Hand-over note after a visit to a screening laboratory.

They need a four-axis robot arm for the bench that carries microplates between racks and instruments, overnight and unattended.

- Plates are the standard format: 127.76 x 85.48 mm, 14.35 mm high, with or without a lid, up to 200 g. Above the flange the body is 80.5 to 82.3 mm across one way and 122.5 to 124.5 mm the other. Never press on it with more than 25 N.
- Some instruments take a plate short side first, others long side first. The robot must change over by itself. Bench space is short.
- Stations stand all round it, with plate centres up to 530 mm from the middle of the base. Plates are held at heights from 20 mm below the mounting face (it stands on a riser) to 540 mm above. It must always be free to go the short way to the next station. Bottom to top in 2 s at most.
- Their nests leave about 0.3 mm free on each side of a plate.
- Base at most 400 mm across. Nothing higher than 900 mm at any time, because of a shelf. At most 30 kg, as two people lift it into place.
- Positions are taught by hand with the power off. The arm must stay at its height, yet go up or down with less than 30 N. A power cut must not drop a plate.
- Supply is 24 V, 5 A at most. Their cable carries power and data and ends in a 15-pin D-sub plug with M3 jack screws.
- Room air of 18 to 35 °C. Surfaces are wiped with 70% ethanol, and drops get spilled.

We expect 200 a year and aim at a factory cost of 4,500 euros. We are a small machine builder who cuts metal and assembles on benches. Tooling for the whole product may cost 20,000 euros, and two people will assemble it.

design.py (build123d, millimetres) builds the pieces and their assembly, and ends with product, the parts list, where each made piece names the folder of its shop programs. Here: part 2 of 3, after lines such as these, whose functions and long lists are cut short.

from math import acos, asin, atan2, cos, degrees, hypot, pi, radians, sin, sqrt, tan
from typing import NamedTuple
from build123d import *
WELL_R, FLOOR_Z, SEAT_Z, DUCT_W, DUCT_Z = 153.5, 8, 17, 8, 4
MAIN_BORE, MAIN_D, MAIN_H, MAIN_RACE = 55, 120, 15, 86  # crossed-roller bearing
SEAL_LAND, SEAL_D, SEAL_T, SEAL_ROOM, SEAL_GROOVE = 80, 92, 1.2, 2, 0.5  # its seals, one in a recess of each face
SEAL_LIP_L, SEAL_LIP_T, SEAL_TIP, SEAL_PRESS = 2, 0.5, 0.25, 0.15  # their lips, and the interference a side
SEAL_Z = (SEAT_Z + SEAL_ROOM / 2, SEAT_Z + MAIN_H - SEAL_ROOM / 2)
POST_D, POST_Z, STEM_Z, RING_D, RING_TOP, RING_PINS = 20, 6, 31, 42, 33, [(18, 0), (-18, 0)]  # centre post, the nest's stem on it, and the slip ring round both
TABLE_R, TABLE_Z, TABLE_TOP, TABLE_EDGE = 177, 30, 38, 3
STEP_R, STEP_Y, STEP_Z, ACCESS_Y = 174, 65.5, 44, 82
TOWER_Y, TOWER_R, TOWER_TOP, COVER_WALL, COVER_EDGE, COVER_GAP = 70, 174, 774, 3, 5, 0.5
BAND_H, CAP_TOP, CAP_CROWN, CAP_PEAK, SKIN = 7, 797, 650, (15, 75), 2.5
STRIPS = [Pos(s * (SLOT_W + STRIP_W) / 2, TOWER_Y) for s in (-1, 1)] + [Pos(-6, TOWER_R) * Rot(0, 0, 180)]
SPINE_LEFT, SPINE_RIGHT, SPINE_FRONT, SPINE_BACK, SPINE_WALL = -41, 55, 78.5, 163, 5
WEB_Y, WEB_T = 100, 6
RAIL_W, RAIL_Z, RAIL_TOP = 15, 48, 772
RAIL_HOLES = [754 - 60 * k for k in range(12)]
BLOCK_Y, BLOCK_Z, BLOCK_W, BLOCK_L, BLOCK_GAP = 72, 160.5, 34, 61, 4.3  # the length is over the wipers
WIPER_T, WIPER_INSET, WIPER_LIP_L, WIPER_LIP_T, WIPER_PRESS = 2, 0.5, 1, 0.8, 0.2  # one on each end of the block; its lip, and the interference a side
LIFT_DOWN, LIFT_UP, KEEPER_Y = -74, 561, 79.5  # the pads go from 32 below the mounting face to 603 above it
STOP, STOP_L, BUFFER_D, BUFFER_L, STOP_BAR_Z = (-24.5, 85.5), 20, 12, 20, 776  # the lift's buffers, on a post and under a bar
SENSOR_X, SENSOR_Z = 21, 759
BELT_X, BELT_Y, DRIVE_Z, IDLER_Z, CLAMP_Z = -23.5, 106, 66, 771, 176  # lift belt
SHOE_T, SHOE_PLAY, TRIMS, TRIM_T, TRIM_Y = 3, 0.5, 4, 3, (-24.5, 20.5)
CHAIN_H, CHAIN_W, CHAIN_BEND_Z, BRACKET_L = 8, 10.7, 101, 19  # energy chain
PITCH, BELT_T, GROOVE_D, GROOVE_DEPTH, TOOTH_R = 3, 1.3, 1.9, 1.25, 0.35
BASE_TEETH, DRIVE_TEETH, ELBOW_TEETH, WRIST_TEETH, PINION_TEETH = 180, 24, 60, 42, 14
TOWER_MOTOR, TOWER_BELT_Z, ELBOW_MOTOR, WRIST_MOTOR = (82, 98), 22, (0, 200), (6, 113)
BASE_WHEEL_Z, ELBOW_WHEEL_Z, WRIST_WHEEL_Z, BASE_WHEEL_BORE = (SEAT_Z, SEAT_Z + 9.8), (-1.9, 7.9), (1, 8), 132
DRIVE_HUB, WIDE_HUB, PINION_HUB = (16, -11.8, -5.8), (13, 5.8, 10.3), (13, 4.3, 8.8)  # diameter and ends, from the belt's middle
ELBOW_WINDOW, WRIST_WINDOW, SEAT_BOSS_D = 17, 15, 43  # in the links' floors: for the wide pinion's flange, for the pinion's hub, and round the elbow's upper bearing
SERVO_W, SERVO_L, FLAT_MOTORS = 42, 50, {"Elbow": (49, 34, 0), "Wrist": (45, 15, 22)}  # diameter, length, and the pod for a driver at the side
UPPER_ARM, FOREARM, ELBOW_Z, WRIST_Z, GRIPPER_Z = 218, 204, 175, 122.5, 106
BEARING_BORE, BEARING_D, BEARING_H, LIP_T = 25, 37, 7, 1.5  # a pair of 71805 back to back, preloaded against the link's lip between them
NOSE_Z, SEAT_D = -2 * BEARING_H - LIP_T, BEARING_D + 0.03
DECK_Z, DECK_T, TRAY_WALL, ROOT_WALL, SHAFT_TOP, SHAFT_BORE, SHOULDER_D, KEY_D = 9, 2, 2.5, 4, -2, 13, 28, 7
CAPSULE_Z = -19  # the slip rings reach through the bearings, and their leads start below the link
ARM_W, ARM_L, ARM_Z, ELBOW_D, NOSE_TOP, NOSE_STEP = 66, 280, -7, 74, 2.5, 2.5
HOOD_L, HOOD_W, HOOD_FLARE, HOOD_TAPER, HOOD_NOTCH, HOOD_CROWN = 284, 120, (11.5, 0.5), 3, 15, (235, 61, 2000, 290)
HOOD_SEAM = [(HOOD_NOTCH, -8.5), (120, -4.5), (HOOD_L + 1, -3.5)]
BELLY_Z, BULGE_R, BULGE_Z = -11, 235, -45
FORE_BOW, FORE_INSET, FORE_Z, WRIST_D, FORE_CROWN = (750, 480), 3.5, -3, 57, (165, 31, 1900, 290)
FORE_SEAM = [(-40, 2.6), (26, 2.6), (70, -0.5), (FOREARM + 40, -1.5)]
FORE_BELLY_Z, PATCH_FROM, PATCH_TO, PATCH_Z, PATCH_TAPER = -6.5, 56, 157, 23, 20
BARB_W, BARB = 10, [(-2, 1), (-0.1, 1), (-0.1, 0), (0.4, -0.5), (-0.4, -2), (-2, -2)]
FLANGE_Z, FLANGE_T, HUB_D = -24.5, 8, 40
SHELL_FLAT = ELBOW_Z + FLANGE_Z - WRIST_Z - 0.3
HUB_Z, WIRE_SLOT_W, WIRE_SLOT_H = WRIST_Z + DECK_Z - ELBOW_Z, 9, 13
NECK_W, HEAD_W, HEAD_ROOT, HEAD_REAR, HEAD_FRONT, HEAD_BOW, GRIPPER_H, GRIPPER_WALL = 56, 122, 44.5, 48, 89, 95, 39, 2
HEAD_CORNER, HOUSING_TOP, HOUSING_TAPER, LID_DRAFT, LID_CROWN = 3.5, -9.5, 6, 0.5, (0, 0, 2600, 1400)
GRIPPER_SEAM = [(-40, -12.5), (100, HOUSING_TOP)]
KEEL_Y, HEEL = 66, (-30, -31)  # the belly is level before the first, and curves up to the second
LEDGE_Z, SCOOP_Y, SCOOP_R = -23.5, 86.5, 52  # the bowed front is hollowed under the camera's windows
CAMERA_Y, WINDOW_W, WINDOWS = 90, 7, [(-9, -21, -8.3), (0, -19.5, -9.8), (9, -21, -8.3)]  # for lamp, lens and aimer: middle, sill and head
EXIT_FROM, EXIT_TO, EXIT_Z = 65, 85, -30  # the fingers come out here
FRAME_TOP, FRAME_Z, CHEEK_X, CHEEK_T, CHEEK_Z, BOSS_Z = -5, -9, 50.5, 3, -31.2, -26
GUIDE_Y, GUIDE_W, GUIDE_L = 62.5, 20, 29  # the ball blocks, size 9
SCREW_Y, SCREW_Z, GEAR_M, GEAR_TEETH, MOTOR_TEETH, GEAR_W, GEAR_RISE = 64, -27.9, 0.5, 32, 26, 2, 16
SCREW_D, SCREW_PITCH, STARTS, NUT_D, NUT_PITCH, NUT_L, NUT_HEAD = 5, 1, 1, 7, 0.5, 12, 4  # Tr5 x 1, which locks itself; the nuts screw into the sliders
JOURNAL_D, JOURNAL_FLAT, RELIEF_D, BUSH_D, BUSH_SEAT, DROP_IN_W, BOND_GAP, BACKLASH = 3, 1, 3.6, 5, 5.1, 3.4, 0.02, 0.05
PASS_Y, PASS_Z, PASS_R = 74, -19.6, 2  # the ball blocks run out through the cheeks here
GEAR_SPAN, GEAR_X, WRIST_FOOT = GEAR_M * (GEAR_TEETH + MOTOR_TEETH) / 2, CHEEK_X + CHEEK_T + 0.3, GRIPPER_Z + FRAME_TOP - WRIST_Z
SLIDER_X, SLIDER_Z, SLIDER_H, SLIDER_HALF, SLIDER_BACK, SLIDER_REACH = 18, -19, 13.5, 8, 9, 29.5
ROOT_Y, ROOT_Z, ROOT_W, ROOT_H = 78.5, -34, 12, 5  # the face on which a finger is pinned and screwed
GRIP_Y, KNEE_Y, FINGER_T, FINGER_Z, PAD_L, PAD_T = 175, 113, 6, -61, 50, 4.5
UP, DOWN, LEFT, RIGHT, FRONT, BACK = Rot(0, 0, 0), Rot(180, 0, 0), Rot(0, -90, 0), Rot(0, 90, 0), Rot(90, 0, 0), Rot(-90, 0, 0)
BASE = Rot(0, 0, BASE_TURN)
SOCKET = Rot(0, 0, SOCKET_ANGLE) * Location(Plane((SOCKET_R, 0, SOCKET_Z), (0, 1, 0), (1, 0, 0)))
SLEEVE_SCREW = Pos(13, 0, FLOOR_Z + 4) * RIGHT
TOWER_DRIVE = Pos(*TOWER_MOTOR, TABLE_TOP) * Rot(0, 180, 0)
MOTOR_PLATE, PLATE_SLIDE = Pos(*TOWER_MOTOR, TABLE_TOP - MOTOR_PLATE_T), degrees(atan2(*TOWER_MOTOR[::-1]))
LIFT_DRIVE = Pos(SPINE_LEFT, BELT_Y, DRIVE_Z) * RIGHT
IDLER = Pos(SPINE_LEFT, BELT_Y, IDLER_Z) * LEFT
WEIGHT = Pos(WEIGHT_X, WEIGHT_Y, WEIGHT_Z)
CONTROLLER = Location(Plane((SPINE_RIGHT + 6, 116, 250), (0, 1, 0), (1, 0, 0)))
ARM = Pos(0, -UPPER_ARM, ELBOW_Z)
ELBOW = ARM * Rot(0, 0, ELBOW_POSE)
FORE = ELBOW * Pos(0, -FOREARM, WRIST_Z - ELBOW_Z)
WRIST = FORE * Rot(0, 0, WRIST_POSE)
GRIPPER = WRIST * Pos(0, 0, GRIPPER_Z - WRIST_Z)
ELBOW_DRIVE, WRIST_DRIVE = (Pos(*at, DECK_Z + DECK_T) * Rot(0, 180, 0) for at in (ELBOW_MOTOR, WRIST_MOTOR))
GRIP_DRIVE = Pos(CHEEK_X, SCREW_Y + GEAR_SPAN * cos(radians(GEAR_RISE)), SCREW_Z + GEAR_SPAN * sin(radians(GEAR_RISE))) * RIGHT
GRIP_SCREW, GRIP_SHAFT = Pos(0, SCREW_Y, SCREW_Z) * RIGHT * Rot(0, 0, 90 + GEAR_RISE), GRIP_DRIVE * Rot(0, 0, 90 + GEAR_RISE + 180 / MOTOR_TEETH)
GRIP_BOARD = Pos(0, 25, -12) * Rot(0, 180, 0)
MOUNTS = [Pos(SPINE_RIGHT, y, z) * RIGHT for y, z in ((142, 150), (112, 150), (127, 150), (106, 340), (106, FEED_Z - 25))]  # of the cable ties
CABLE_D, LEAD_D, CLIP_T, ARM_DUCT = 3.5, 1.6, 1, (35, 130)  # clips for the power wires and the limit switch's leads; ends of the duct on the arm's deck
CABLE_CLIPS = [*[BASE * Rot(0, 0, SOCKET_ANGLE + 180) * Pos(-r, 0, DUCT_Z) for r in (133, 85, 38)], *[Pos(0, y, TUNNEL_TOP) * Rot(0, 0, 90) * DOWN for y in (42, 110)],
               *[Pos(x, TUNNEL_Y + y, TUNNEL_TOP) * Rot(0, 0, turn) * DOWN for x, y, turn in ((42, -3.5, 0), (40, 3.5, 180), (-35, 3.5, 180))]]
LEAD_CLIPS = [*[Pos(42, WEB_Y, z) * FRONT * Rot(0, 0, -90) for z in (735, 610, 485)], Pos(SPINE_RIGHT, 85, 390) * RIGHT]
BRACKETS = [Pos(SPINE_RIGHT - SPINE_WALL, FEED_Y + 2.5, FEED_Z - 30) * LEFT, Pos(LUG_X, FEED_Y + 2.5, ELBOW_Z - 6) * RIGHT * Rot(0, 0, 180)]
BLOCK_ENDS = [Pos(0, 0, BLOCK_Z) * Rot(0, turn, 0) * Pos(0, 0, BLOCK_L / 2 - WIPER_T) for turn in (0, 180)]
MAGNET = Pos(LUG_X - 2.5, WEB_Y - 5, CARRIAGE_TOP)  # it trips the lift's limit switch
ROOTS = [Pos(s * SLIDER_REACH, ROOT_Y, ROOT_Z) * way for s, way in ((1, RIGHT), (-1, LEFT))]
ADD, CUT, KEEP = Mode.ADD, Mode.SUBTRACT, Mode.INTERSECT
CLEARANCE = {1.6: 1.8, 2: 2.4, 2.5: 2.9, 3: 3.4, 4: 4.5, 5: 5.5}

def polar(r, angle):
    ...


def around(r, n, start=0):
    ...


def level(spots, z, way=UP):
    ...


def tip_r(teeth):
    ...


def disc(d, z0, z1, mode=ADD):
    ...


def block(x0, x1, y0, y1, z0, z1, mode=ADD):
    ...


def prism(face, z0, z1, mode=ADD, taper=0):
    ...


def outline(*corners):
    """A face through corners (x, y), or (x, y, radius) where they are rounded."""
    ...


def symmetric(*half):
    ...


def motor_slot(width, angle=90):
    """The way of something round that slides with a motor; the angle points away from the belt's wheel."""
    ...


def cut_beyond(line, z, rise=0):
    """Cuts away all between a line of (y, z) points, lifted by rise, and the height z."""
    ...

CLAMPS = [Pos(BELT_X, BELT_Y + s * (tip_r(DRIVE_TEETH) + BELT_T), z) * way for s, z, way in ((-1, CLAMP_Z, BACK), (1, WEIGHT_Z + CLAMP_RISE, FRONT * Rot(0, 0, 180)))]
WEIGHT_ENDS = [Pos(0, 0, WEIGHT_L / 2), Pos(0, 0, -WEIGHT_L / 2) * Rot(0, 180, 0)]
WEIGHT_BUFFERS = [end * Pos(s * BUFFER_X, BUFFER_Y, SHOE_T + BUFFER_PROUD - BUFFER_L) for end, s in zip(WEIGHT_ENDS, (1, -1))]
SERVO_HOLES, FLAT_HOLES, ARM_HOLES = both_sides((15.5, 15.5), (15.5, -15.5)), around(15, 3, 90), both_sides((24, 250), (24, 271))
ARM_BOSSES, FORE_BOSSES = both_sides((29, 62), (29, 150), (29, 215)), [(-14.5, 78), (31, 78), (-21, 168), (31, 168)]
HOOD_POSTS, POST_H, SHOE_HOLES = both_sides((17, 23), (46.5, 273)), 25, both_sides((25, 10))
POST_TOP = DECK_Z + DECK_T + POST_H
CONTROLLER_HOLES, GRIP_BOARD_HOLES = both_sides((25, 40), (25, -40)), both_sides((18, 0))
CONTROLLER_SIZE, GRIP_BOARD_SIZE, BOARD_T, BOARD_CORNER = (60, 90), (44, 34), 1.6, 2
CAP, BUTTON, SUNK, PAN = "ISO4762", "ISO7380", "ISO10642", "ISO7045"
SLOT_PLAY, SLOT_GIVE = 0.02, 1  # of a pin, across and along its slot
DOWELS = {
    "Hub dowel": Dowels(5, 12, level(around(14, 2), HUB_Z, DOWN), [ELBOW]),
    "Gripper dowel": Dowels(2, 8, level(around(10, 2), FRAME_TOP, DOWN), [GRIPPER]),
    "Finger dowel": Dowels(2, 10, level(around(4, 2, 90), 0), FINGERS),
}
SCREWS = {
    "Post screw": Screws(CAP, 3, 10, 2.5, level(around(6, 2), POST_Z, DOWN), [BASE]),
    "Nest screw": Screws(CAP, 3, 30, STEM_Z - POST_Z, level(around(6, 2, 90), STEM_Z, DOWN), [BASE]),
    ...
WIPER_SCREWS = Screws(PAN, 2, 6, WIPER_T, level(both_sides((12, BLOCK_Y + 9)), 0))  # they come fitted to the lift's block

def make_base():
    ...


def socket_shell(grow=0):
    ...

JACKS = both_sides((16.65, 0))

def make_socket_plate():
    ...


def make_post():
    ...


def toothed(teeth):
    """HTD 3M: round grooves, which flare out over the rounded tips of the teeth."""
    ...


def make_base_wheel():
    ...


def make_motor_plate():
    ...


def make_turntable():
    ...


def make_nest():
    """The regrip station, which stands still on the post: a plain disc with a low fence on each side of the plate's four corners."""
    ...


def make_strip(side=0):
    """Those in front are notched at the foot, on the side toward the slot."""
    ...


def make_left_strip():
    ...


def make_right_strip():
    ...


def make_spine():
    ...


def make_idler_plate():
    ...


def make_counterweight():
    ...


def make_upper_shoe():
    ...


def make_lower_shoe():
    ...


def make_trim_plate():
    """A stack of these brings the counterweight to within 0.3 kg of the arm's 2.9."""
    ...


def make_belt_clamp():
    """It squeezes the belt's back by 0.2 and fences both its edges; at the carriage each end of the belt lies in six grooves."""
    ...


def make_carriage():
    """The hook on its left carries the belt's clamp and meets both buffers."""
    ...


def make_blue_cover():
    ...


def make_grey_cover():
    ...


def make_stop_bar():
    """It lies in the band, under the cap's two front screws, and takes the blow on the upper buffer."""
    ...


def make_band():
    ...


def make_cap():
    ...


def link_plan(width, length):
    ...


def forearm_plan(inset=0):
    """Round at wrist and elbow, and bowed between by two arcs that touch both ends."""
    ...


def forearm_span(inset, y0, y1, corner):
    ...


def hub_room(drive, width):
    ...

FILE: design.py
def joint_holes(drive, window):
    """A bearing seat on each side of the lip, a window for the pinion's hub, and the holes through which a key tensions the belt."""
    disc(SEAT_D, -BEARING_H, DECK_Z, CUT)
    disc(SEAT_D, NOSE_Z, NOSE_Z + BEARING_H, CUT)
    disc(BEARING_D - 4, NOSE_Z, DECK_Z, CUT)
    prism(hub_room(drive, window), NOSE_Z, DECK_Z, CUT)
    with Locations(drive), Locations(*FLAT_HOLES):
        disc(KEY_D, 0, DECK_Z - NOSE_Z, CUT)


def make_upper_arm():
    wall, root = ARM_W / 2 - TRAY_WALL, ARM_W / 2 - ROOT_WALL
    bosses = [corner for (x, y), before in zip(ARM_BOSSES[::2], (wall, root, root)) for corner in ((before, y - 11, 6), (x - 4, y - 4, 4), (x - 4, y + 4, 4), (root, y + 11, 6))]
    with BuildPart() as arm:
        prism(link_plan(ARM_W, ARM_L), ARM_Z, DECK_Z)
        disc(ELBOW_D, NOSE_Z + NOSE_STEP, NOSE_TOP)
        disc(ELBOW_D - 2, NOSE_Z, NOSE_TOP)
        with BuildSketch(Plane.XY.offset(ARM_Z + 4)):  # room for wheel, belt and pinion
            add(symmetric((wall, 0), *bosses, (root, ARM_L - 3, 3.5)))
            Circle(wall)
        extrude(amount=DECK_Z - ARM_Z, mode=CUT)
        disc(SEAT_BOSS_D, ARM_Z, -0.5)
        joint_holes(ELBOW_DRIVE, ELBOW_WINDOW)
        SCREWS["Arm deck screw"].tap(DECK_Z - ARM_Z)
        SCREWS["Arm screw"].clear()
    return arm.part


def make_forearm():
    with BuildPart() as arm:
        prism(forearm_plan(FORE_INSET), FORE_Z, DECK_Z)
        disc(WRIST_D - 1, FORE_Z, FORE_SEAM[0][1])
        disc(WRIST_D - 3, NOSE_Z, FORE_Z)
        with BuildSketch(Plane.XY.offset(FORE_Z + 2.5)) as room:
            add(forearm_span(FORE_INSET + TRAY_WALL, -40, 158, 6))
            with Locations(*FORE_BOSSES[:2]):
                Circle(4, mode=CUT)
            fillet([v for v in room.vertices() if abs(v.Y - FORE_BOSSES[0][1]) < 5 and min(abs(v.X - x) for x, _ in FORE_BOSSES[:2]) < 3], 3.2)
        extrude(amount=DECK_Z - FORE_Z, mode=CUT)
        joint_holes(WRIST_DRIVE, WRIST_WINDOW)
        SCREWS["Forearm deck screw"].tap(DECK_Z - FORE_Z)
        SCREWS["Shell screw"].tap(DECK_Z - FORE_Z)
        with Locations(FORE.inverse() * ELBOW):
            SCREWS["Hub screw"].clear(5)
            DOWELS["Hub dowel"].hole_and_slot(DECK_Z - FORE_Z)
    return arm.part


def deck_holes(motor, tie):
    """The flatted hole that holds the slip ring's stub, with a slot for its leads and their plug; the slots in which the motor tensions its belt, and slots for a cable tie."""
    with BuildSketch() as face:
        Circle(3.1)
        with Locations((0, -3.6)):
            Rectangle(8, 2, mode=CUT)
        SlotCenterPoint((0, 8), (0, 14), 5)
        with Locations(motor):
            add(motor_slot(8))
            with Locations(*FLAT_HOLES):
                add(motor_slot(CLEARANCE[3]))
        with Locations(tie), Locations((-3.5, 0), (3.5, 0)):
            SlotOverall(5, 2, rotation=90)
    return face.sketch


ARM_TIE, FORE_TIE = (18, 262), (3, 33)


def make_arm_deck():
    with BuildPart() as deck:
        with BuildSketch(Plane.XY.offset(DECK_Z)):
            add(link_plan(ARM_W, ARM_L - 30))
            add(outline((-ARM_W / 2, ARM_L - 35), (ARM_W / 2, ARM_L - 35), (52, ARM_L - 12, 3), (52, ARM_L, 4), (-52, ARM_L, 4), (-52, ARM_L - 12, 3)))
            add(deck_holes(ELBOW_MOTOR, ARM_TIE), mode=CUT)
            with Locations(*ARM_HOLES):  # the arm's screws go in through these
                Circle(4.25, mode=CUT)
        extrude(amount=DECK_T)
        SCREWS["Arm deck screw"].clear()
        SCREWS["Hood post screw"].clear()
    return deck.part


def make_forearm_deck():
    with BuildPart() as deck:
        prism(forearm_span(FORE_INSET, -40, FOREARM - 28, 3), DECK_Z, DECK_Z + DECK_T)
        prism(deck_holes(WRIST_MOTOR, FORE_TIE), DECK_Z, DECK_Z + DECK_T, CUT)
        SCREWS["Forearm deck screw"].clear()
    return deck.part


def joint_wheel(teeth, z0, z1):
    """It stops short of its shaft's end, so that its screws clamp the bearings' inner rings and preload the pair; it also carries the slip ring."""
    with BuildPart() as wheel:
        prism(toothed(teeth), z0, z1)
        disc(SEAT_BOSS_D + 2, SHAFT_TOP, 1, CUT)  # a wide rim reaches down round the bearing's boss
        disc(SHOULDER_D, 0, 1)
        disc(BEARING_BORE - 0.05, SHAFT_TOP + 0.4, 0)
        disc(30, 3, z1, CUT)
        disc(SHAFT_BORE, SHAFT_TOP, 3, CUT)
        SCREWS["Wheel screw"].clear()
        SCREWS["Capsule screw"].tap(3 - SHAFT_TOP)
    return wheel.part


def make_elbow_wheel():
    return joint_wheel(ELBOW_TEETH, *ELBOW_WHEEL_Z)


def make_wrist_wheel():
    return joint_wheel(WRIST_TEETH, *WRIST_WHEEL_Z)


def make_elbow_shaft():
    with BuildPart() as shaft:
        disc(BEARING_BORE, NOSE_Z, SHAFT_TOP)
        disc(SHOULDER_D, FLANGE_Z, NOSE_Z)
        disc(ELBOW_D - 1, FLANGE_Z, FLANGE_Z + FLANGE_T)
        disc(HUB_D, HUB_Z, FLANGE_Z)
        disc(SHAFT_BORE, HUB_Z, SHAFT_TOP, CUT)
        block(-WIRE_SLOT_W / 2, WIRE_SLOT_W / 2, -HUB_D, 0, HUB_Z, HUB_Z + WIRE_SLOT_H, CUT)  # open below, so that the leads enter the forearm first
        SCREWS["Wheel screw"].tap()
        SCREWS["Hub screw"].tap()
        DOWELS["Hub dowel"].seat()
    return shaft.part


def make_wrist_shaft():
    with BuildPart() as shaft:
        disc(BEARING_BORE, NOSE_Z, SHAFT_TOP)
        disc(SHOULDER_D, WRIST_FOOT, NOSE_Z)
        disc(SHAFT_BORE, WRIST_FOOT, SHAFT_TOP, CUT)
        SCREWS["Wheel screw"].tap()
        with Locations(WRIST.inverse() * GRIPPER):
            SCREWS["Gripper screw"].tap()
            DOWELS["Gripper dowel"].seat()
    return shaft.part


def crown(shape, inset=0):
    """Keeps what lies under a top that is curved both ways: its peak (y, z), its radius along and its radius across."""
    y, z, along, across = shape
    sections = []
    for step in (-300, 0, 300):
        top = z - inset - step**2 / (2 * along)
        with BuildSketch(Plane.XZ.offset(-y - step)) as face:
            with BuildLine():
                arc = ThreePointArc((-80, top - 80**2 / (2 * across)), (0, top), (80, top - 80**2 / (2 * across)))
                Polyline(arc @ 1, (80, -60), (-80, -60), arc @ 0)
            make_face()
        sections.append(face.sketch)
    loft(sections, mode=KEEP)


def hood_plan(inset=0):
    r, half, length = ELBOW_D / 2 - inset, HOOD_W / 2 - inset, HOOD_L - inset
    with BuildSketch() as face:
        with BuildLine():
            nose = CenterArc((0, 0), r, 180 + HOOD_FLARE[0], 180 - sum(HOOD_FLARE))
            TangentArc(nose @ 1, (half, length), tangent=nose % 1)
            TangentArc(nose @ 0, (-half, length), tangent=-(nose % 0))
            Line((half, length), (-half, length))
        make_face()
        fillet(face.vertices().group_by(Axis.Y)[-1], 9 - inset)
    return face.sketch


def hood_body(inset=0):
    with BuildPart() as body:
        prism(hood_plan(inset), -10, 70, taper=HOOD_TAPER)
        crown(HOOD_CROWN, inset)
        fillet(body.faces().sort_by(Axis.Z)[-1].edges(), 4 - inset)
    return body.part


def make_hood():
    with BuildPart() as hood:
        add(hood_body())
        with BuildPart(mode=CUT):
            add(hood_body(SKIN))
            with Locations(*HOOD_POSTS):
                disc(11, POST_TOP, 70, CUT)
        cut_beyond([(-50, NOSE_TOP + 0.3), (HOOD_NOTCH, NOSE_TOP + 0.3), *HOOD_SEAM], -20)
        block(-30, 30, ARM_L - 2, HOOD_L + 1, -10, 22, CUT)  # for the carriage and the cable
        SCREWS["Hood screw"].clear(20)
    return hood.part


def belly_body(inset=0):
    with BuildPart() as body:
        prism(hood_plan(inset), BULGE_Z + inset, 0)
        with BuildPart(mode=CUT):
            disc(2 * (BULGE_R + inset), BULGE_Z, 0)
            cut_beyond([(-50, -14), (HOOD_NOTCH, -14), (60, -12), (120, BELLY_Z), (HOOD_L, BELLY_Z)], 10, inset)
    return body.part


def make_belly():
    with BuildPart() as belly:
        add(belly_body())
        with BuildPart(mode=CUT):
            add(belly_body(SKIN))
            with Locations(*ARM_BOSSES[2:]):
                disc(10, -20, ARM_Z, CUT)
        cut_beyond([(-50, -30), (HOOD_NOTCH, -30), *HOOD_SEAM], 10, -0.3)
        disc(ELBOW_D + 1, -30, 0, CUT)
        block(-30, 30, ARM_L - 2, HOOD_L + 1, BULGE_Z + SKIN, 0, CUT)
        SCREWS["Belly screw"].clear(1)
    return belly.part


def shell_body(inset=0):
    with BuildPart() as body:
        prism(forearm_plan(inset), -5, 40)
        crown(FORE_CROWN, inset)
        fillet(body.faces().sort_by(Axis.Z)[-1].edges(), 3.5 - inset)
    return body.part


def patch_seat():
    """The tapered opening over the wrist motor and its plugs, which the yellow patch closes."""
    with BuildPart() as seat:
        prism(forearm_span(12, PATCH_FROM, PATCH_TO, 2), PATCH_Z, 35, taper=-PATCH_TAPER)
    return seat.part


def make_forearm_shell():
    with BuildPart() as shell:
        add(shell_body())
        with BuildPart(mode=CUT):
            add(shell_body(SKIN))
            with Locations((0, FOREARM)):
                disc(ELBOW_D + 6, SHELL_FLAT - SKIN, 40, CUT)
            with Locations(*SCREWS["Shell screw"].places):
                disc(9, 0, 30, CUT)
        with Locations((0, FOREARM)):
            disc(ELBOW_D + 1, SHELL_FLAT, 40, CUT)
            disc(HUB_D + 1, DECK_Z, 40, CUT)
        cut_beyond(FORE_SEAM, -10)
        add(patch_seat(), mode=CUT)
        SCREWS["Shell screw"].clear()
    return shell.part


def make_patch():
    with BuildPart() as patch:
        add(patch_seat())
        crown(FORE_CROWN, -0.4)
        add(shell_body(SKIN), mode=CUT)
        peak_y, peak_z, along, across = FORE_CROWN
        for end, s in ((PATCH_FROM, -1), (PATCH_TO, 1)):  # a barb at each end snaps under the shell's skin
            z = peak_z - SKIN - (end - peak_y) ** 2 / (2 * along) - BARB_W**2 / (2 * across)
            y = end + s * (z - PATCH_Z) * tan(radians(PATCH_TAPER))
            extrude(Plane.YZ * outline(*[(y + s * out, z + up) for out, up in BARB]), BARB_W, (1, 0, 0))
    return patch.part


def make_forearm_belly():
    with BuildPart() as belly:
        prism(forearm_plan(), FORE_BELLY_Z, 3)
        fillet(belly.edges().group_by(Axis.Z)[0], 3)
        prism(forearm_plan(SKIN), FORE_Z, 3, CUT)
        prism(hub_room(WRIST_DRIVE, WRIST_WINDOW), FORE_Z - 2, FORE_Z, CUT)
        cut_beyond(FORE_SEAM, 10, -0.3)
        block(-40, 40, -40, WRIST_D / 2 + 1, -10, 10, CUT)
        SCREWS["Forearm belly screw"].clear()
    return belly.part


# ---------------------------------------------------------------- gripper
def gripper_plan(inset, corner):
    neck, half = NECK_W / 2 - inset, HEAD_W / 2 - inset
    with BuildSketch() as face:
        with BuildLine():
            CenterArc((0, 0), neck, 180, 180)
            for s in (1, -1):
                Polyline((s * neck, 0), (s * neck, HEAD_ROOT + inset), (s * half, HEAD_REAR + inset), (s * half, HEAD_FRONT - inset))
            ThreePointArc((half, HEAD_FRONT - inset), (0, HEAD_BOW - inset), (-half, HEAD_FRONT - inset))
        make_face()
        fillet([v for v in face.vertices() if v.Y > 1 and abs(v.X) < neck + 1], 13 + inset)
        fillet([v for v in face.vertices() if abs(v.X) > half - 1], corner)
    return face.sketch


def camera_windows():
    for x, sill, head in WINDOWS:
        block(x - WINDOW_W / 2, x + WINDOW_W / 2, CAMERA_Y, HEAD_BOW + 1, sill, head, CUT)


def lid_body(inset=0):
    with BuildPart() as body:
        for z, draft in ((-13, 0), (1, LID_DRAFT)):
            with BuildSketch(Plane.XY.offset(z)):
                add(gripper_plan(inset + draft, HEAD_CORNER - inset))
        loft(ruled=True)
        crown(LID_CROWN, inset)
        if not inset:
            fillet(body.faces().sort_by(Axis.Z)[-1].edges(), 2)
    return body.part


def gripper_top(side):
    """The lid (1) and the collar behind it (-1) close round the wrist shaft."""
    screws = SCREWS["Lid screw" if side > 0 else "Collar screw"]
    with BuildPart() as top:
        add(lid_body())
        with BuildPart(mode=CUT):
            add(lid_body(GRIPPER_WALL))
            with Locations(*screws.places):
                disc(10, 0, 5, CUT)
        cut_beyond(GRIPPER_SEAM, -20)
        disc(29, -10, 1, CUT)
        camera_windows()
        block(-70, 70, side * 0.2, -side * 100, -20, 1, CUT)
        screws.clear(3)
    return top.part


def make_gripper_lid():
    return gripper_top(1)


def make_gripper_collar():
    return gripper_top(-1)


def housing_body(inset=0):
    floor, (heel_y, heel_z) = inset - GRIPPER_H, HEEL
    with BuildPart() as body:
        for z in (HOUSING_TOP, -GRIPPER_H - 1):
            with BuildSketch(Plane.XY.offset(z)):
                add(gripper_plan(inset + (HOUSING_TOP - z) * tan(radians(HOUSING_TAPER)), HEAD_CORNER - inset))
        loft(ruled=True)
        with BuildSketch(Plane.YZ):
            with BuildLine():
                belly = TangentArc((KEEL_Y, floor), (heel_y, heel_z + inset), tangent=(-1, 0))
                Polyline(belly @ 1, (heel_y, 0), (100, 0), (100, floor), belly @ 0)
            make_face()
        extrude(amount=HEAD_W, both=True, mode=KEEP)
        if not inset:
            fillet([e for e in body.edges() if e.bounding_box().max.Z < LEDGE_Z and e.center() != Vector(0, KEEL_Y, floor)], 2)
        with Locations((0, SCOOP_Y + SCOOP_R)):
            disc(2 * (SCOOP_R + inset), -GRIPPER_H - 1, LEDGE_Z + inset, CUT)
    return body.part


def make_gripper_housing():
    notch = outline((EXIT_FROM, -GRIPPER_H - 1), (EXIT_TO, -GRIPPER_H - 1), (EXIT_TO, EXIT_Z, 2), (EXIT_FROM, EXIT_Z, 2))
    with BuildPart() as housing:
        add(housing_body())
        with BuildPart(mode=CUT):
            add(housing_body(GRIPPER_WALL))
            block(-14.5, 14.5, CAMERA_Y + 0.4, HEAD_BOW, LEDGE_Z, 0, CUT)  # the windows reach back to the camera
            with Locations(*SCREWS["Housing screw"].places):
                disc(10, 0, GRIPPER_H, CUT)
        cut_beyond(GRIPPER_SEAM, 0, -0.4)
        camera_windows()
        for s in (1, -1):
            extrude(Plane.YZ.offset(s * 42) * notch, 30, (s, 0, 0), mode=CUT)
        SCREWS["Housing screw"].clear(8)
    return housing.part


WIRE_HOLES, WIRE_WAY = [(0, 46), (-19, 78), (21.5, 76)], (4.5, 1.5)  # the leads of motor and camera cross over the rail in two grooves under the lid


def frame_body():
    edge = CHEEK_X + CHEEK_T
    with BuildPart() as frame:
        prism(symmetric((25, 0), (25, 53, 14), (edge, 53), (edge, 84), (18, 84, 6), (12, 89, 2)), FRAME_Z, FRAME_TOP)
        disc(50, FRAME_Z, FRAME_TOP)
        for s in (1, -1):
            block(s * CHEEK_X, s * edge, 53, 84, CHEEK_Z, FRAME_Z)
            block(s * CHEEK_X, s * edge, SCREW_Y - DROP_IN_W / 2, SCREW_Y + DROP_IN_W / 2, CHEEK_Z, SCREW_Z, CUT)  # the screw drops in before its bushes
            with Locations(Pos(s * CHEEK_X, SCREW_Y, SCREW_Z) * RIGHT):
                disc(BUSH_SEAT, 0, s * CHEEK_T, CUT)
            passage = outline((50, FRAME_Z), (PASS_Y, FRAME_Z, PASS_R), (PASS_Y, PASS_Z, PASS_R), (50, PASS_Z))
            extrude(Plane.YZ.offset(s * CHEEK_X) * passage, CHEEK_T, (s, 0, 0), mode=CUT)
        with Locations(*SCREWS["Housing screw"].places):
            disc(7, BOSS_Z - FRAME_Z, 0)
        with Locations(GRIP_BOARD), Locations(*GRIP_BOARD_HOLES):
            disc(6.5, -3, 0)
        with Locations(GRIP_BOARD):
            SCREWS["Grip board screw"].tap(7)
        with Locations(GRIP_DRIVE):
            disc(4.1, 0, CHEEK_T, CUT)
            SCREWS["Grip motor screw"].clear(2)
        disc(11, FRAME_Z, FRAME_TOP, CUT)
        for at, d in zip(WIRE_HOLES, (8.5, 8.5, 12)):
            with Locations(at):
                disc(d, FRAME_Z, FRAME_TOP, CUT)
        for name in ("Lid screw", "Collar screw", "Grip rail screw"):
            SCREWS[name].tap(FRAME_TOP - FRAME_Z)
        SCREWS["Housing screw"].tap()
        SCREWS["Gripper screw"].clear()
        DOWELS["Gripper dowel"].hole_and_slot(FRAME_TOP - FRAME_Z)
        SCREWS["Camera screw"].clear()
    return frame.part


def make_gripper_frame():
    with BuildPart() as frame:
        add(frame_body())
        with BuildSketch(Plane.XY.offset(FRAME_TOP)):
            for at in WIRE_HOLES[1:]:
                SlotCenterPoint((Vector(at) + Vector(WIRE_HOLES[0])) / 2, at, WIRE_WAY[0])
        extrude(amount=-WIRE_WAY[1], mode=CUT)
    return frame.part


def slider(side):
    """It carries a nut of the grip screw, hangs under a ball block and reaches out to its finger."""
    half, rear, front = SLIDER_BACK, ROOT_Y - ROOT_W / 2, ROOT_Y + ROOT_W / 2
    corners = [(-half, GUIDE_Y - 4), (SLIDER_HALF, GUIDE_Y - 4), (SLIDER_HALF, SCREW_Y + 1.5), (half + 0.5, rear, 3.2), (SLIDER_REACH, rear), (SLIDER_REACH, front), (half, front), (-half, ROOT_Y, 3)]
    with BuildPart() as nut:
        block(-side * half, side * SLIDER_HALF, GUIDE_Y - GUIDE_W / 2, GUIDE_Y + GUIDE_W / 2, SLIDER_Z - SLIDER_H, SLIDER_Z)
        prism(outline(*[(side * x, *rest) for x, *rest in corners]), ROOT_Z - ROOT_H / 2, ROOT_Z + ROOT_H / 2)
        with Locations(GRIP_SCREW):
            disc(NUT_D, -half, half, CUT)
        SCREWS["Slider screw"].clear(9)
        with Locations(ROOTS[side < 0]):
            SCREWS["Finger screw"].tap()
            DOWELS["Finger dowel"].seat()
    return nut.part


def make_right_slider():
    return slider(1)


def make_left_slider():
    return slider(-1)


def d_section(grow=0):
    """Of the motor's shaft and of the grip screw's end."""
    with BuildSketch() as face:
        Circle(JOURNAL_D / 2 + grow)
        with Locations((JOURNAL_FLAT + grow, 0)):
            Rectangle(JOURNAL_D, 2 * JOURNAL_D, align=(Align.MIN, Align.CENTER), mode=CUT)
    return face.sketch


def spur_gear(teeth):
    pitch_r = GEAR_M * teeth / 2
    base_r, root, tip = pitch_r * cos(radians(20)), pitch_r - 1.25 * GEAR_M, pitch_r + GEAR_M

    def flank(r):
        involute = lambda a: tan(a) - a
        return degrees((pi * GEAR_M / 2 - BACKLASH) / (2 * pitch_r) + involute(radians(20)) - involute(acos(min(base_r / r, 1))))

    with BuildPart() as gear:
        with BuildSketch():
            with BuildLine() as tooth:
                for s in (1, -1):
                    ThreePointArc([polar(r, s * flank(r)) for r in (base_r, pitch_r, tip)])
                Line(polar(tip, flank(tip)), polar(tip, -flank(tip)))
                Polyline([polar(r, s * flank(r)) for r, s in ((base_r, 1), (root, 1.2), (root, -1.2), (base_r, -1))])
            face = make_face(mode=Mode.PRIVATE)
            with PolarLocations(0, teeth):
                add(face)
            Circle(root)
            add(d_section(BOND_GAP), mode=CUT)
        extrude(amount=GEAR_W)
    return gear.part


def make_grip_gear():
    return spur_gear(GEAR_TEETH)


def make_motor_gear():
    return spur_gear(MOTOR_TEETH)


FORK_L, FORK_W = 3.4, DOWELS["Finger dowel"].d + SLOT_PLAY  # the rear pin lies in an open slot

def make_finger():
    top, bottom, tip = FINGER_Z + 3, FINGER_Z - 3, GRIP_Y + PAD_L / 2
    rear, front, head = ROOT_Y - ROOT_W / 2, ROOT_Y + ROOT_W / 2, ROOT_Z + ROOT_H / 2
    blade = outline((rear, head, 1), (rear, -45, 3), (KNEE_Y - 2, bottom, 10), (tip, bottom, 1), (tip, top, 1), (KNEE_Y + 2, top, 10), (front, -40.5, 2), (front, head, 1))
    with BuildPart() as finger:
        extrude(Plane.YZ * blade, FINGER_T, (1, 0, 0))
        with Locations(Pos(0, ROOT_Y, ROOT_Z) * RIGHT):
            SCREWS["Finger screw"].clear()
            DOWELS["Finger dowel"].clear(FINGER_T)
        block(0, FINGER_T, rear, rear + FORK_L, ROOT_Z - FORK_W / 2, ROOT_Z + FORK_W / 2, CUT)
    return finger.part


def make_pad():
    """Its two soft ribs bear before and behind the middle of an SBS plate: on the body, 80.5 to 124.5 across, between the flange and
    the skirt of a lid; or on the lid, 85 or 127 across."""
    with BuildPart() as pad:
        block(-1.5, FINGER_T - 1, -PAD_L / 2, PAD_L / 2, -4.5, 4.5)
        for s in (1, -1):
            block(-PAD_T, 0, s * (PAD_L / 2 - 10), s * PAD_L / 2, -4.5, -1.5)
        block(0, FINGER_T, -PAD_L, PAD_L, -3, 3, CUT)
    return pad.part


def board(size, holes):
    with BuildPart() as bare:
        with BuildSketch():
            RectangleRounded(*size, BOARD_CORNER)
            with Locations(*holes):
                Circle(1.6, mode=CUT)
        extrude(amount=BOARD_T)
    return bare.part


def make_controller():
    return board(CONTROLLER_SIZE, CONTROLLER_HOLES)


def make_grip_board():
    return board(GRIP_BOARD_SIZE, GRIP_BOARD_HOLES)


# ---------------------------------------------------------------- bought parts, modelled simply
def make_screw(s):
    r, d = s.head_d() / 2, s.d
    high = {CAP: d, BUTTON: 0.55 * d, SUNK: 0, PAN: 0.78 * d}[s.kind]
    head = {CAP: [(d / 2, 0), (r, 0), (r, high)], BUTTON: [(d / 2, 0), (r, 0), (r, 0.1 * d), (0.7 * r, 0.42 * d), (0.4 * r, high)],
            SUNK: [(d / 2, d / 2 - r), (r, 0)], PAN: [(d / 2, 0), (r, 0), (r, 0.45 * d), (0.6 * r, high)]}[s.kind]
    with BuildPart() as screw:
        revolve(Plane.XZ * outline((0, -s.length), (d / 2, -s.length), *head, (0, high)), Axis.Z)
        with BuildSketch(Plane.XY.offset(high)):
            if s.kind == PAN:
                Rectangle(d, d / 5)
                Rectangle(d / 5, d)
            else:
                RegularPolygon((0.4 if s.kind == CAP else 0.32) * d, 6, major_radius=False)
        extrude(amount=-0.4 * d, mode=CUT)
    return screw.part


def fitted(name):
    s = SCREWS[name]
    screw = make_screw(s)
    return [frame * place * Pos(0, 0, s.grip) * screw for frame in s.frames for place in s.places]


def pinned(name):
    d, length, places, frames = DOWELS[name]
    pin = turned((d, 0, length))
    return [frame * place * Pos(0, 0, -length / 2) * pin for frame in frames for place in places]


def turned(*steps, bore=0):
    """A round part from steps of (diameter, z0, z1)."""
    with BuildPart() as part:
        for step in steps:
            disc(*step)
        if bore:
            disc(bore, -200, 200, CUT)
    return part.part


def drilled(body, places, d, depth):
    with BuildPart() as part:
        add(body)
        with Locations(*places):
            disc(d, -depth, 0, CUT)
    return part.part


def make_main_ring(bore, d, holes):
    with BuildPart() as ring:
        add(drilled(turned((d, SEAT_Z, SEAT_Z + MAIN_H), bore=bore), holes, 5, MAIN_H))
        for r, width in ((SEAL_D / 2 - SEAL_GROOVE, SEAL_ROOM), (SEAL_D / 2, SEAL_T)):  # recesses for the seals, and grooves for their rims
            with BuildSketch(*[Plane.XY.offset(z) for z in SEAL_Z]):
                Circle(r)
                Circle(SEAL_LAND / 2, mode=CUT)
            extrude(amount=width / 2, both=True, mode=CUT)
    return ring.part


def make_main_bearing_seal():
    """Its rim sits in the outer ring's groove; its greased lip leans outward and presses on the inner ring."""  # without its steel core
    rim, root, tip, half = SEAL_D / 2, SEAL_LAND / 2 + SEAL_LIP_L, SEAL_LAND / 2 - SEAL_PRESS, SEAL_T / 2
    with BuildPart() as seal:
        revolve(Plane.XZ * outline((root, -half), (rim, -half), (rim, half), (root, half), (root, SEAL_LIP_T - half), (tip, half), (tip, half - SEAL_TIP)), Axis.Z)
    return seal.part


def make_slip_ring_sleeve():
    return drilled(turned((26, FLOOR_Z + 1, 15), (24, 15, RING_TOP + 0.5), (26, RING_TOP + 0.5, 39.5), bore=POST_D), [SLEEVE_SCREW], 3, 4)


def make_socket():
    with BuildPart() as socket:
        block(-19.6, 19.6, -6.25, 6.25, -3, 0)
        prism(socket_shell(), -8, 6)
        prism(socket_shell(-0.6), 1, 6, CUT)
        with Locations(*JACKS):
            disc(3, -3, 0, CUT)
    return socket.part


def make_jack_screw():
    with BuildPart() as screw:
        with BuildSketch():
            RegularPolygon(2.4, 6, major_radius=False)
            Circle(1.1, mode=CUT)
        extrude(amount=4.8)
        disc(3, -5, 0.5)
    return screw.part


def make_servo():
    with BuildPart() as motor:
        block(-SERVO_W / 2, SERVO_W / 2, -SERVO_W / 2, SERVO_W / 2, -SERVO_L, 0)
        chamfer(motor.edges().filter_by(Axis.Z), 3)
        disc(22, 0, 2)
        disc(5, -10, 2, CUT)
        block(-5, 5, SERVO_W / 2 - 4.6, SERVO_W / 2, -SERVO_L + 5.6, -SERVO_L + 10.4, CUT)  # JST PH socket
    return drilled(motor.part, level(SERVO_HOLES, 0), 3, 4.5)


def make_flat_motor(d, length, pod):
    with BuildPart() as motor:
        disc(d, -length, 0)
        if pod:
            block(-13, 13, -d / 2 - pod, 0, -13, 0)
        disc(5, -8, 0, CUT)
        for s, mouth in ((1, d / 2), (-1, d / 2 + pod)):  # two JST PH sockets, in and out
            block(-5, 5, s * (mouth - 5.2), s * (mouth + 1), -11.4, -6.6, CUT)
    return drilled(motor.part, level(FLAT_HOLES, 0), 3, 5.5)


def make_motor_shaft(z0, z1):
    with BuildPart() as shaft:
        disc(5, z0, z1)
        block(2, 3, -3, 3, 3, z1, CUT)
    return shaft.part


def hub_holes(hub):
    """For two set screws, one of them over the shaft's flat."""
    d, z0, z1 = hub
    return [Rot(0, 0, angle) * Pos(d / 2, 0, (z0 + z1) / 2) * RIGHT for angle in (0, 90)]


def make_pulley(teeth, width, hub=None, bore=5.02):
    d = 2 * tip_r(teeth)
    rim = (d, -width / 2, width / 2), (d + 3.5, width / 2, width / 2 + 0.8), (d + 3.5, -width / 2 - 0.8, -width / 2)
    return drilled(turned(*rim, hub, bore=bore), hub_holes(hub), 3, hub[0] / 2 - 1.5) if hub else turned(*rim, bore=bore)


def make_limit_switch():
    with BuildPart() as switch:
        block(SENSOR_X - 3, SENSOR_X + 3, WEB_Y - 4, WEB_Y, SENSOR_Z - 12, SENSOR_Z + 6)
        SCREWS["Sensor screw"].clear()
    return switch.part


def make_belt(teeth, pinion_teeth, motor, width):
    """Round a wheel at the origin and the pinion of a motor at (x, y)."""
    span = hypot(*motor)
    with BuildPart() as belt:
        with BuildSketch():
            for grow, mode in ((BELT_T, ADD), (0, CUT)):
                r0, r1 = tip_r(teeth) + grow, tip_r(pinion_teeth) + grow
                lean = degrees(asin((r0 - r1) / span))
                with BuildLine():
                    wheel = CenterArc((0, 0), r0, 180 - lean, 180 + 2 * lean)
                    pinion = CenterArc((0, span), r1, lean, 180 - 2 * lean)
                    Line(wheel @ 1, pinion @ 0)
                    Line(pinion @ 1, wheel @ 0)
                make_face(mode=mode)
        extrude(amount=width / 2, both=True)
    return Rot(0, 0, -degrees(atan2(*motor))) * belt.part


def rail_section(width, height, play=0):
    shape = [(0.5, 0), (0.5, 0.5), (0.4, 0.62), (0.5, 0.74), (0.5, 0.92), (0.44, 1)]
    return symmetric(*[(x * width + play, y * (height + play)) for x, y in shape])


def lift_rail_section(play=0):
    return Pos(0, WEB_Y) * Rot(0, 0, 180) * rail_section(RAIL_W, RAIL_W, play)


def make_rail():
    with BuildPart() as rail:
        prism(lift_rail_section(), RAIL_Z, RAIL_TOP)
        SCREWS["Rail screw"]._replace(places=[Pos(0, WEB_Y, z) * FRONT for z in RAIL_HOLES]).clear(6)
    return rail.part


def make_block():
    with BuildPart() as runner:
        block(-BLOCK_W / 2, BLOCK_W / 2, BLOCK_Y, WEB_Y - BLOCK_GAP, BLOCK_Z - BLOCK_L / 2 + WIPER_T, BLOCK_Z + BLOCK_L / 2 - WIPER_T)
        prism(lift_rail_section(0.02), RAIL_Z, RAIL_TOP, CUT)
        SCREWS["Block screw"].tap(5)
        with Locations(*BLOCK_ENDS):
            WIPER_SCREWS.tap(5)
    return runner.part


def make_block_wiper():
    """Its greased lip presses on the rail's face and flanks."""  # without its steel backing
    half = BLOCK_W / 2 - WIPER_INSET
    with BuildPart() as wiper:
        for thickness, play in ((WIPER_T, WIPER_LIP_L), (WIPER_LIP_T, -WIPER_PRESS)):
            block(-half, half, BLOCK_Y + WIPER_INSET, WEB_Y - BLOCK_GAP, WIPER_T - thickness, WIPER_T)
            prism(lift_rail_section(play), 0, WIPER_T, CUT)
        WIPER_SCREWS.clear()
    return wiper.part


def grip_rail_bar(play=0, mode=ADD):
    extrude(Plane.YZ * Pos(GUIDE_Y, FRAME_Z) * Rot(0, 0, 180) * rail_section(9, 6.5, play), CHEEK_X + CHEEK_T, both=True, mode=mode)


def make_grip_rail():
    with BuildPart() as rail:
        grip_rail_bar()
        SCREWS["Grip rail screw"]._replace(places=level([(20 * k, GUIDE_Y) for k in range(-2, 3)], FRAME_Z, DOWN)).clear(4)
    return rail.part


def make_grip_block():
    with BuildPart() as runner:
        block(-GUIDE_L / 2, GUIDE_L / 2, GUIDE_Y - GUIDE_W / 2, GUIDE_Y + GUIDE_W / 2, SLIDER_Z, FRAME_Z - 2)
        grip_rail_bar(0.02, CUT)
        SCREWS["Slider screw"].tap(3)
    return runner.part


def make_grip_motor():
    with BuildPart() as motor:
        block(-6, 6, -5, 5, -9, 0)
        disc(12, -24, -9)
        block(-6, 6, -5, 5, -24, 0, KEEP)
        block(-6, 6, -5, 5, -31, -24)  # encoder
        block(-6, -3.4, -3.6, 3.6, -29, -26, CUT)  # JST SH socket
        disc(4, 0, 0.7)
        disc(3, -5, 1, CUT)
        SCREWS["Grip motor screw"].tap(2.1)
    return motor.part


def make_grip_motor_shaft():
    with BuildPart() as shaft:
        disc(JOURNAL_D, -5, 2)
        prism(d_section(), 2, GEAR_X + GEAR_W - CHEEK_X)
    return shaft.part


def make_hood_post():
    with BuildPart() as post:
        with BuildSketch():
            RegularPolygon(2.75, 6, major_radius=False)
        extrude(amount=POST_H)
    return drilled(post.part, [DOWN, Pos(0, 0, POST_H)], 3, 8)


def make_camera():
    with BuildPart() as camera:
        block(-12.5, 12.5, CAMERA_Y - 12, CAMERA_Y, FRAME_Z - 12, FRAME_Z)
        with Locations(*[Pos(x, CAMERA_Y, FRAME_Z - 6.5) * BACK for x in (-8.5, 0, 8.5)]):
            disc(5, -1, 0, CUT)
        block(-12.5, -9.9, 80.4, 85.6, FRAME_Z - 10.5, FRAME_Z - 7.5, CUT)  # JST SH socket
        SCREWS["Camera screw"].tap(5)
    return camera.part


def make_tie_mount():
    with BuildPart() as mount:
        block(-9.5, 9.5, -4.75, 4.75, 0, 1.2)
        block(-4, 4, -2.5, 2.5, 0, 3)
        block(-1.5, 1.5, -3, 3, 1.2, 2.2, CUT)
    return mount.part


def make_clip(d):
    """A split ring on an adhesive foot; the wires run along x."""
    with BuildPart() as clip:
        block(-7, 7, -3.25, 3.25, 0, CLIP_T)
        with Locations(Pos(0, 0, CLIP_T + d / 2) * RIGHT):
            disc(d + 1.6, -3, 3)
            disc(d - 0.05, -3, 3, CUT)
        block(-3, 3, -d / 8, d / 8, CLIP_T + d / 2, 10, CUT)
    return clip.part


def make_wire_duct():
    with BuildPart() as duct:
        block(-3.5, 3.5, *ARM_DUCT, 0, 6)
        block(-2.7, 2.7, *ARM_DUCT, 0.8, 5.2, CUT)
    return duct.part


THREAD_FROM, THREAD_TO = 1, CHEEK_X - 0.1


def make_grip_screw():
    """A single-start trapezoidal thread, right-hand on one half and left-hand on the other; journals and gears run in PTFE grease."""
    with BuildPart() as screw:
        disc(RELIEF_D, -THREAD_FROM, THREAD_FROM)
        for s in (1, -1):
            disc(SCREW_D, s * THREAD_FROM, s * THREAD_TO)
        disc(JOURNAL_D, -CHEEK_X - CHEEK_T, GEAR_X + GEAR_W)
        block(JOURNAL_FLAT, JOURNAL_D, -JOURNAL_D, JOURNAL_D, GEAR_X, GEAR_X + GEAR_W, CUT)
    return screw.part


def make_lead_nut():
    """Its head holds the sprung half that takes up wear."""
    return turned((NUT_D, -NUT_L, 0), (10, 0, NUT_HEAD), bore=SCREW_D)


def make_chain_bracket():
    with BuildPart() as bracket:
        block(-BRACKET_L / 2, BRACKET_L / 2, -CHAIN_W / 2, CHAIN_W / 2, 0, 3)
        block(4.5, 7.5, -CHAIN_W, CHAIN_W, 1, 2.2, CUT)
        for s in (1, -1):
            block(3.5, BRACKET_L, s * 3, s * CHAIN_W, 1, 3, CUT)
        SCREWS["Bracket screw"].clear()
    return bracket.part


def make_chain():
    """It hangs in a U from the spine's bracket to the carriage's."""
    fixed, moving = (b * Pos(-BRACKET_L / 2, 0, CHAIN_H / 2) for b in BRACKETS)
    (x0, y, z0), (x1, _, z1) = fixed.position, moving.position
    with BuildPart() as chain:
        with BuildLine() as path:
            Line((x0, y, z0), (x0, y, CHAIN_BEND_Z))
            ThreePointArc((x0, y, CHAIN_BEND_Z), ((x0 + x1) / 2, y, CHAIN_BEND_Z - (x0 - x1) / 2), (x1, y, CHAIN_BEND_Z))
            Line((x1, y, CHAIN_BEND_Z), (x1, y, z1))
        with BuildSketch(Plane((x0, y, z0))):
            Rectangle(CHAIN_H, CHAIN_W)
            Rectangle(5, 7, mode=CUT)
        sweep(path=path.line)
    return chain.part


def make_capsule():
    with BuildPart() as capsule:
        disc(12.5, CAPSULE_Z, 3)
        disc(25, 3, 5)
        disc(6, -5, 5, CUT)
        SCREWS["Capsule screw"].clear()
    return capsule.part


def make_capsule_stub():
    with BuildPart() as stub:
        disc(6, -5, 15)
        block(-4, 4, -4, -2.5, 7, 15, CUT)
    return stub.part


if __name__ == "__main__":
    servo, servo_shaft = make_servo(), make_motor_shaft(-10, 23.5)
    pulley, pinion, clamp = make_pulley(DRIVE_TEETH, 10, DRIVE_HUB), make_pulley(PINION_TEETH, 7, PINION_HUB), make_belt_clamp()
    inner, outer = turned((28.8, 0, BEARING_H), bore=BEARING_BORE), turned((BEARING_D, 0, BEARING_H), bore=29)
    capsule, stub, grip_block, shim = make_capsule(), make_capsule_stub(), make_grip_block(), turned((SHOULDER_D, 0, LIP_T), bore=BEARING_BORE + 0.1)
    cable_clip, lead_clip = make_clip(CABLE_D), make_clip(LEAD_D)
    finger, pad, jack, bush = make_finger(), make_pad(), make_jack_screw(), turned((BUSH_D, 0, CHEEK_T), bore=JOURNAL_D + 0.04)
    spacer, hood_post, trim = turned((6, -6, 0), bore=3.2), make_hood_post(), make_trim_plate()
    mount, bracket, set_screw, buffer = make_tie_mount(), make_chain_bracket(), turned((3, -4, 0)), turned((BUFFER_D, 0, BUFFER_L), (4, -6, 0))
    seal, wiper, wiper_screw = make_main_bearing_seal(), make_block_wiper(), make_screw(WIPER_SCREWS)
    main_top, finger_x = SEAT_Z + MAIN_H, SLIDER_X + SLIDER_REACH
    to_belt, elbow_belt_z, wrist_belt_z = BELT_X - SPINE_LEFT, sum(ELBOW_WHEEL_Z) / 2, sum(WRIST_WHEEL_Z) / 2
    PULLEYS = [TOWER_DRIVE * Pos(0, 0, TABLE_TOP - TOWER_BELT_Z), LIFT_DRIVE * Pos(0, 0, to_belt),
               *[drive * Pos(0, 0, DECK_Z + DECK_T - z) for drive, z in ((ARM * ELBOW_DRIVE, elbow_belt_z), (FORE * WRIST_DRIVE, wrist_belt_z))]]
    SET_SCREWS = [place * hole * Pos(0, 0, tip + 4 - hub[0] / 2) for place, hub in zip(PULLEYS, (DRIVE_HUB, DRIVE_HUB, WIDE_HUB, PINION_HUB)) for hole, tip in zip(hub_holes(hub), (2, 2.5))]
    WIPER_HOLES = [end * place for end in BLOCK_ENDS for place in WIPER_SCREWS.places]
    assembly = Compound(children=[
        BASE * make_base(),  # Base-1
        BASE * SOCKET * make_socket_plate(),  # Socket plate-1
        BASE * SOCKET * make_socket(),  # Control socket-1
        *[BASE * SOCKET * Pos(x, y, 1.5) * jack for x, y in JACKS],  # Jack screw
        BASE * make_post(),  # Post-1
        BASE * make_nest(),  # Nest-1
        BASE * make_base_wheel(),  # Base wheel-1
        BASE * make_main_ring(MAIN_BORE, MAIN_RACE, level(around(32.5, 8, 22.5), main_top)),  # Main bearing inner ring-1
        make_main_ring(MAIN_RACE + 0.1, MAIN_D, SCREWS["Outer ring screw"].places),  # Main bearing outer ring-1
        *[Pos(0, 0, z) * way * seal for z, way in zip(SEAL_Z, (DOWN, UP))],  # Main bearing seal
        BASE * make_slip_ring_sleeve(),  # Slip ring sleeve-1
        drilled(turned((RING_D, 15.2, RING_TOP), bore=24.1), SCREWS["Slip ring screw"].places, 3, 8),  # Slip ring housing-1
        BASE * SLEEVE_SCREW * Pos(0, 0, -0.025) * turned((3, -3, 0)),  # Sleeve set screw-1
        make_turntable(),  # Turntable-1
        MOTOR_PLATE * make_motor_plate(),  # Motor plate-1
        TOWER_DRIVE * servo,  # Servo motor-1
        TOWER_DRIVE * servo_shaft,  # Servo shaft-1
        *[place * pulley for place in PULLEYS[:2]],  # Drive pulley
        *[place * set_screw for place in SET_SCREWS],  # Pulley set screw
        Pos(0, 0, TOWER_BELT_Z) * make_belt(BASE_TEETH, DRIVE_TEETH, TOWER_MOTOR, 9),  # Tower belt-1
        make_spine(),  # Spine-1
        Pos(0, 0, STEP_Z) * STRIPS[0] * make_left_strip(),  # Left strip-1
        Pos(0, 0, STEP_Z) * STRIPS[1] * make_right_strip(),  # Right strip-1
        Pos(0, 0, STEP_Z) * STRIPS[2] * make_strip(),  # Strip-1
        make_rail(),  # Lift rail-1
        make_block(),  # Lift block-1
        *[end * wiper for end in BLOCK_ENDS],  # Block wiper
        *[hole * Pos(0, 0, WIPER_T) * wiper_screw for hole in WIPER_HOLES],  # Wiper screw
        Pos(*STOP, STEP_Z) * drilled(turned((10, 0, STOP_L), (4, -6, 0)), [Pos(0, 0, STOP_L)], 4, 9),  # Stop post-1
        Pos(*STOP, STEP_Z + STOP_L) * buffer,  # Buffer-1
        Pos(*STOP, STOP_BAR_Z) * DOWN * buffer,  # Buffer-2
        WEIGHT * WEIGHT_BUFFERS[0] * buffer,  # Buffer-3
        WEIGHT * WEIGHT_BUFFERS[1] * buffer,  # Buffer-4
        make_stop_bar(),  # Stop bar-1
        Pos(0, KEEPER_Y, TOWER_TOP) * turned((10, -4, 0)),  # Block keeper-1
        make_limit_switch(),  # Limit switch-1
        LIFT_DRIVE * servo,  # Servo motor-2
        LIFT_DRIVE * servo_shaft,  # Servo shaft-2
        IDLER * make_idler_plate(),  # Idler plate-1
        IDLER * drilled(turned((12, 6 - to_belt, 0), (8, -6 - to_belt, 0), (10, -7 - to_belt, -6 - to_belt)), [UP], 5, 9),  # Idler axle-1
        IDLER * Pos(0, 0, -to_belt) * make_pulley(DRIVE_TEETH, 10, bore=8.05),  # Idler wheel-1
        Location(Plane((BELT_X, BELT_Y, DRIVE_Z), (0, 1, 0), (1, 0, 0))) * make_belt(DRIVE_TEETH, DRIVE_TEETH, (0, IDLER_Z - DRIVE_Z), 9),  # Lift belt-1
        *[place * clamp for place in CLAMPS],  # Belt clamp
        WEIGHT * make_counterweight(),  # Counterweight-1
        WEIGHT * WEIGHT_ENDS[0] * make_upper_shoe(),  # Upper shoe-1
        WEIGHT * WEIGHT_ENDS[1] * make_lower_shoe(),  # Lower shoe-1
        *[WEIGHT * WEIGHT_ENDS[0] * Pos(0, 0, SHOE_T + k * TRIM_T) * trim for k in range(TRIMS)],  # Trim plate
        CONTROLLER * make_controller(),  # Controller-1
        *[CONTROLLER * Pos(x, y) * spacer for x, y in CONTROLLER_HOLES],  # Spacer
        *[place * mount for place in MOUNTS],  # Tie mount
        *[place * cable_clip for place in CABLE_CLIPS],  # Cable clip
        *[place * lead_clip for place in LEAD_CLIPS],  # Lead clip
        *[place * bracket for place in BRACKETS],  # Chain bracket
        make_chain(),  # Energy chain-1
        make_blue_cover(),  # Blue cover-1
        make_grey_cover(),  # Grey cover-1
        make_band(),  # Band-1
        make_cap(),  # Cap-1
        make_carriage(),  # Carriage-1
        MAGNET * turned((3, -4, 0)),  # Magnet-1
        ARM * make_upper_arm(),  # Upper arm-1
        ARM * make_arm_deck(),  # Arm deck-1
        ARM * Pos(0, 0, DECK_Z + DECK_T) * make_wire_duct(),  # Wire duct-1
        *[ARM * Pos(x, y, DECK_Z + DECK_T) * hood_post for x, y in HOOD_POSTS],  # Hood post
        ARM * make_hood(),  # Hood-1
        ARM * make_belly(),  # Belly-1
        ARM * ELBOW_DRIVE * make_flat_motor(*FLAT_MOTORS["Elbow"]),  # Elbow motor-1
        ARM * ELBOW_DRIVE * make_motor_shaft(-8, 18),  # Elbow motor shaft-1
        ARM * Pos(0, 0, elbow_belt_z) * make_belt(ELBOW_TEETH, PINION_TEETH, ELBOW_MOTOR, 9),  # Elbow belt-1
        PULLEYS[2] * make_pulley(PINION_TEETH, 10, WIDE_HUB),  # Wide pinion-1
        PULLEYS[3] * pinion,  # Pinion-1
        *[link * Pos(0, 0, z) * outer for link in (ARM, FORE) for z in (NOSE_Z, -BEARING_H)],  # Bearing outer ring
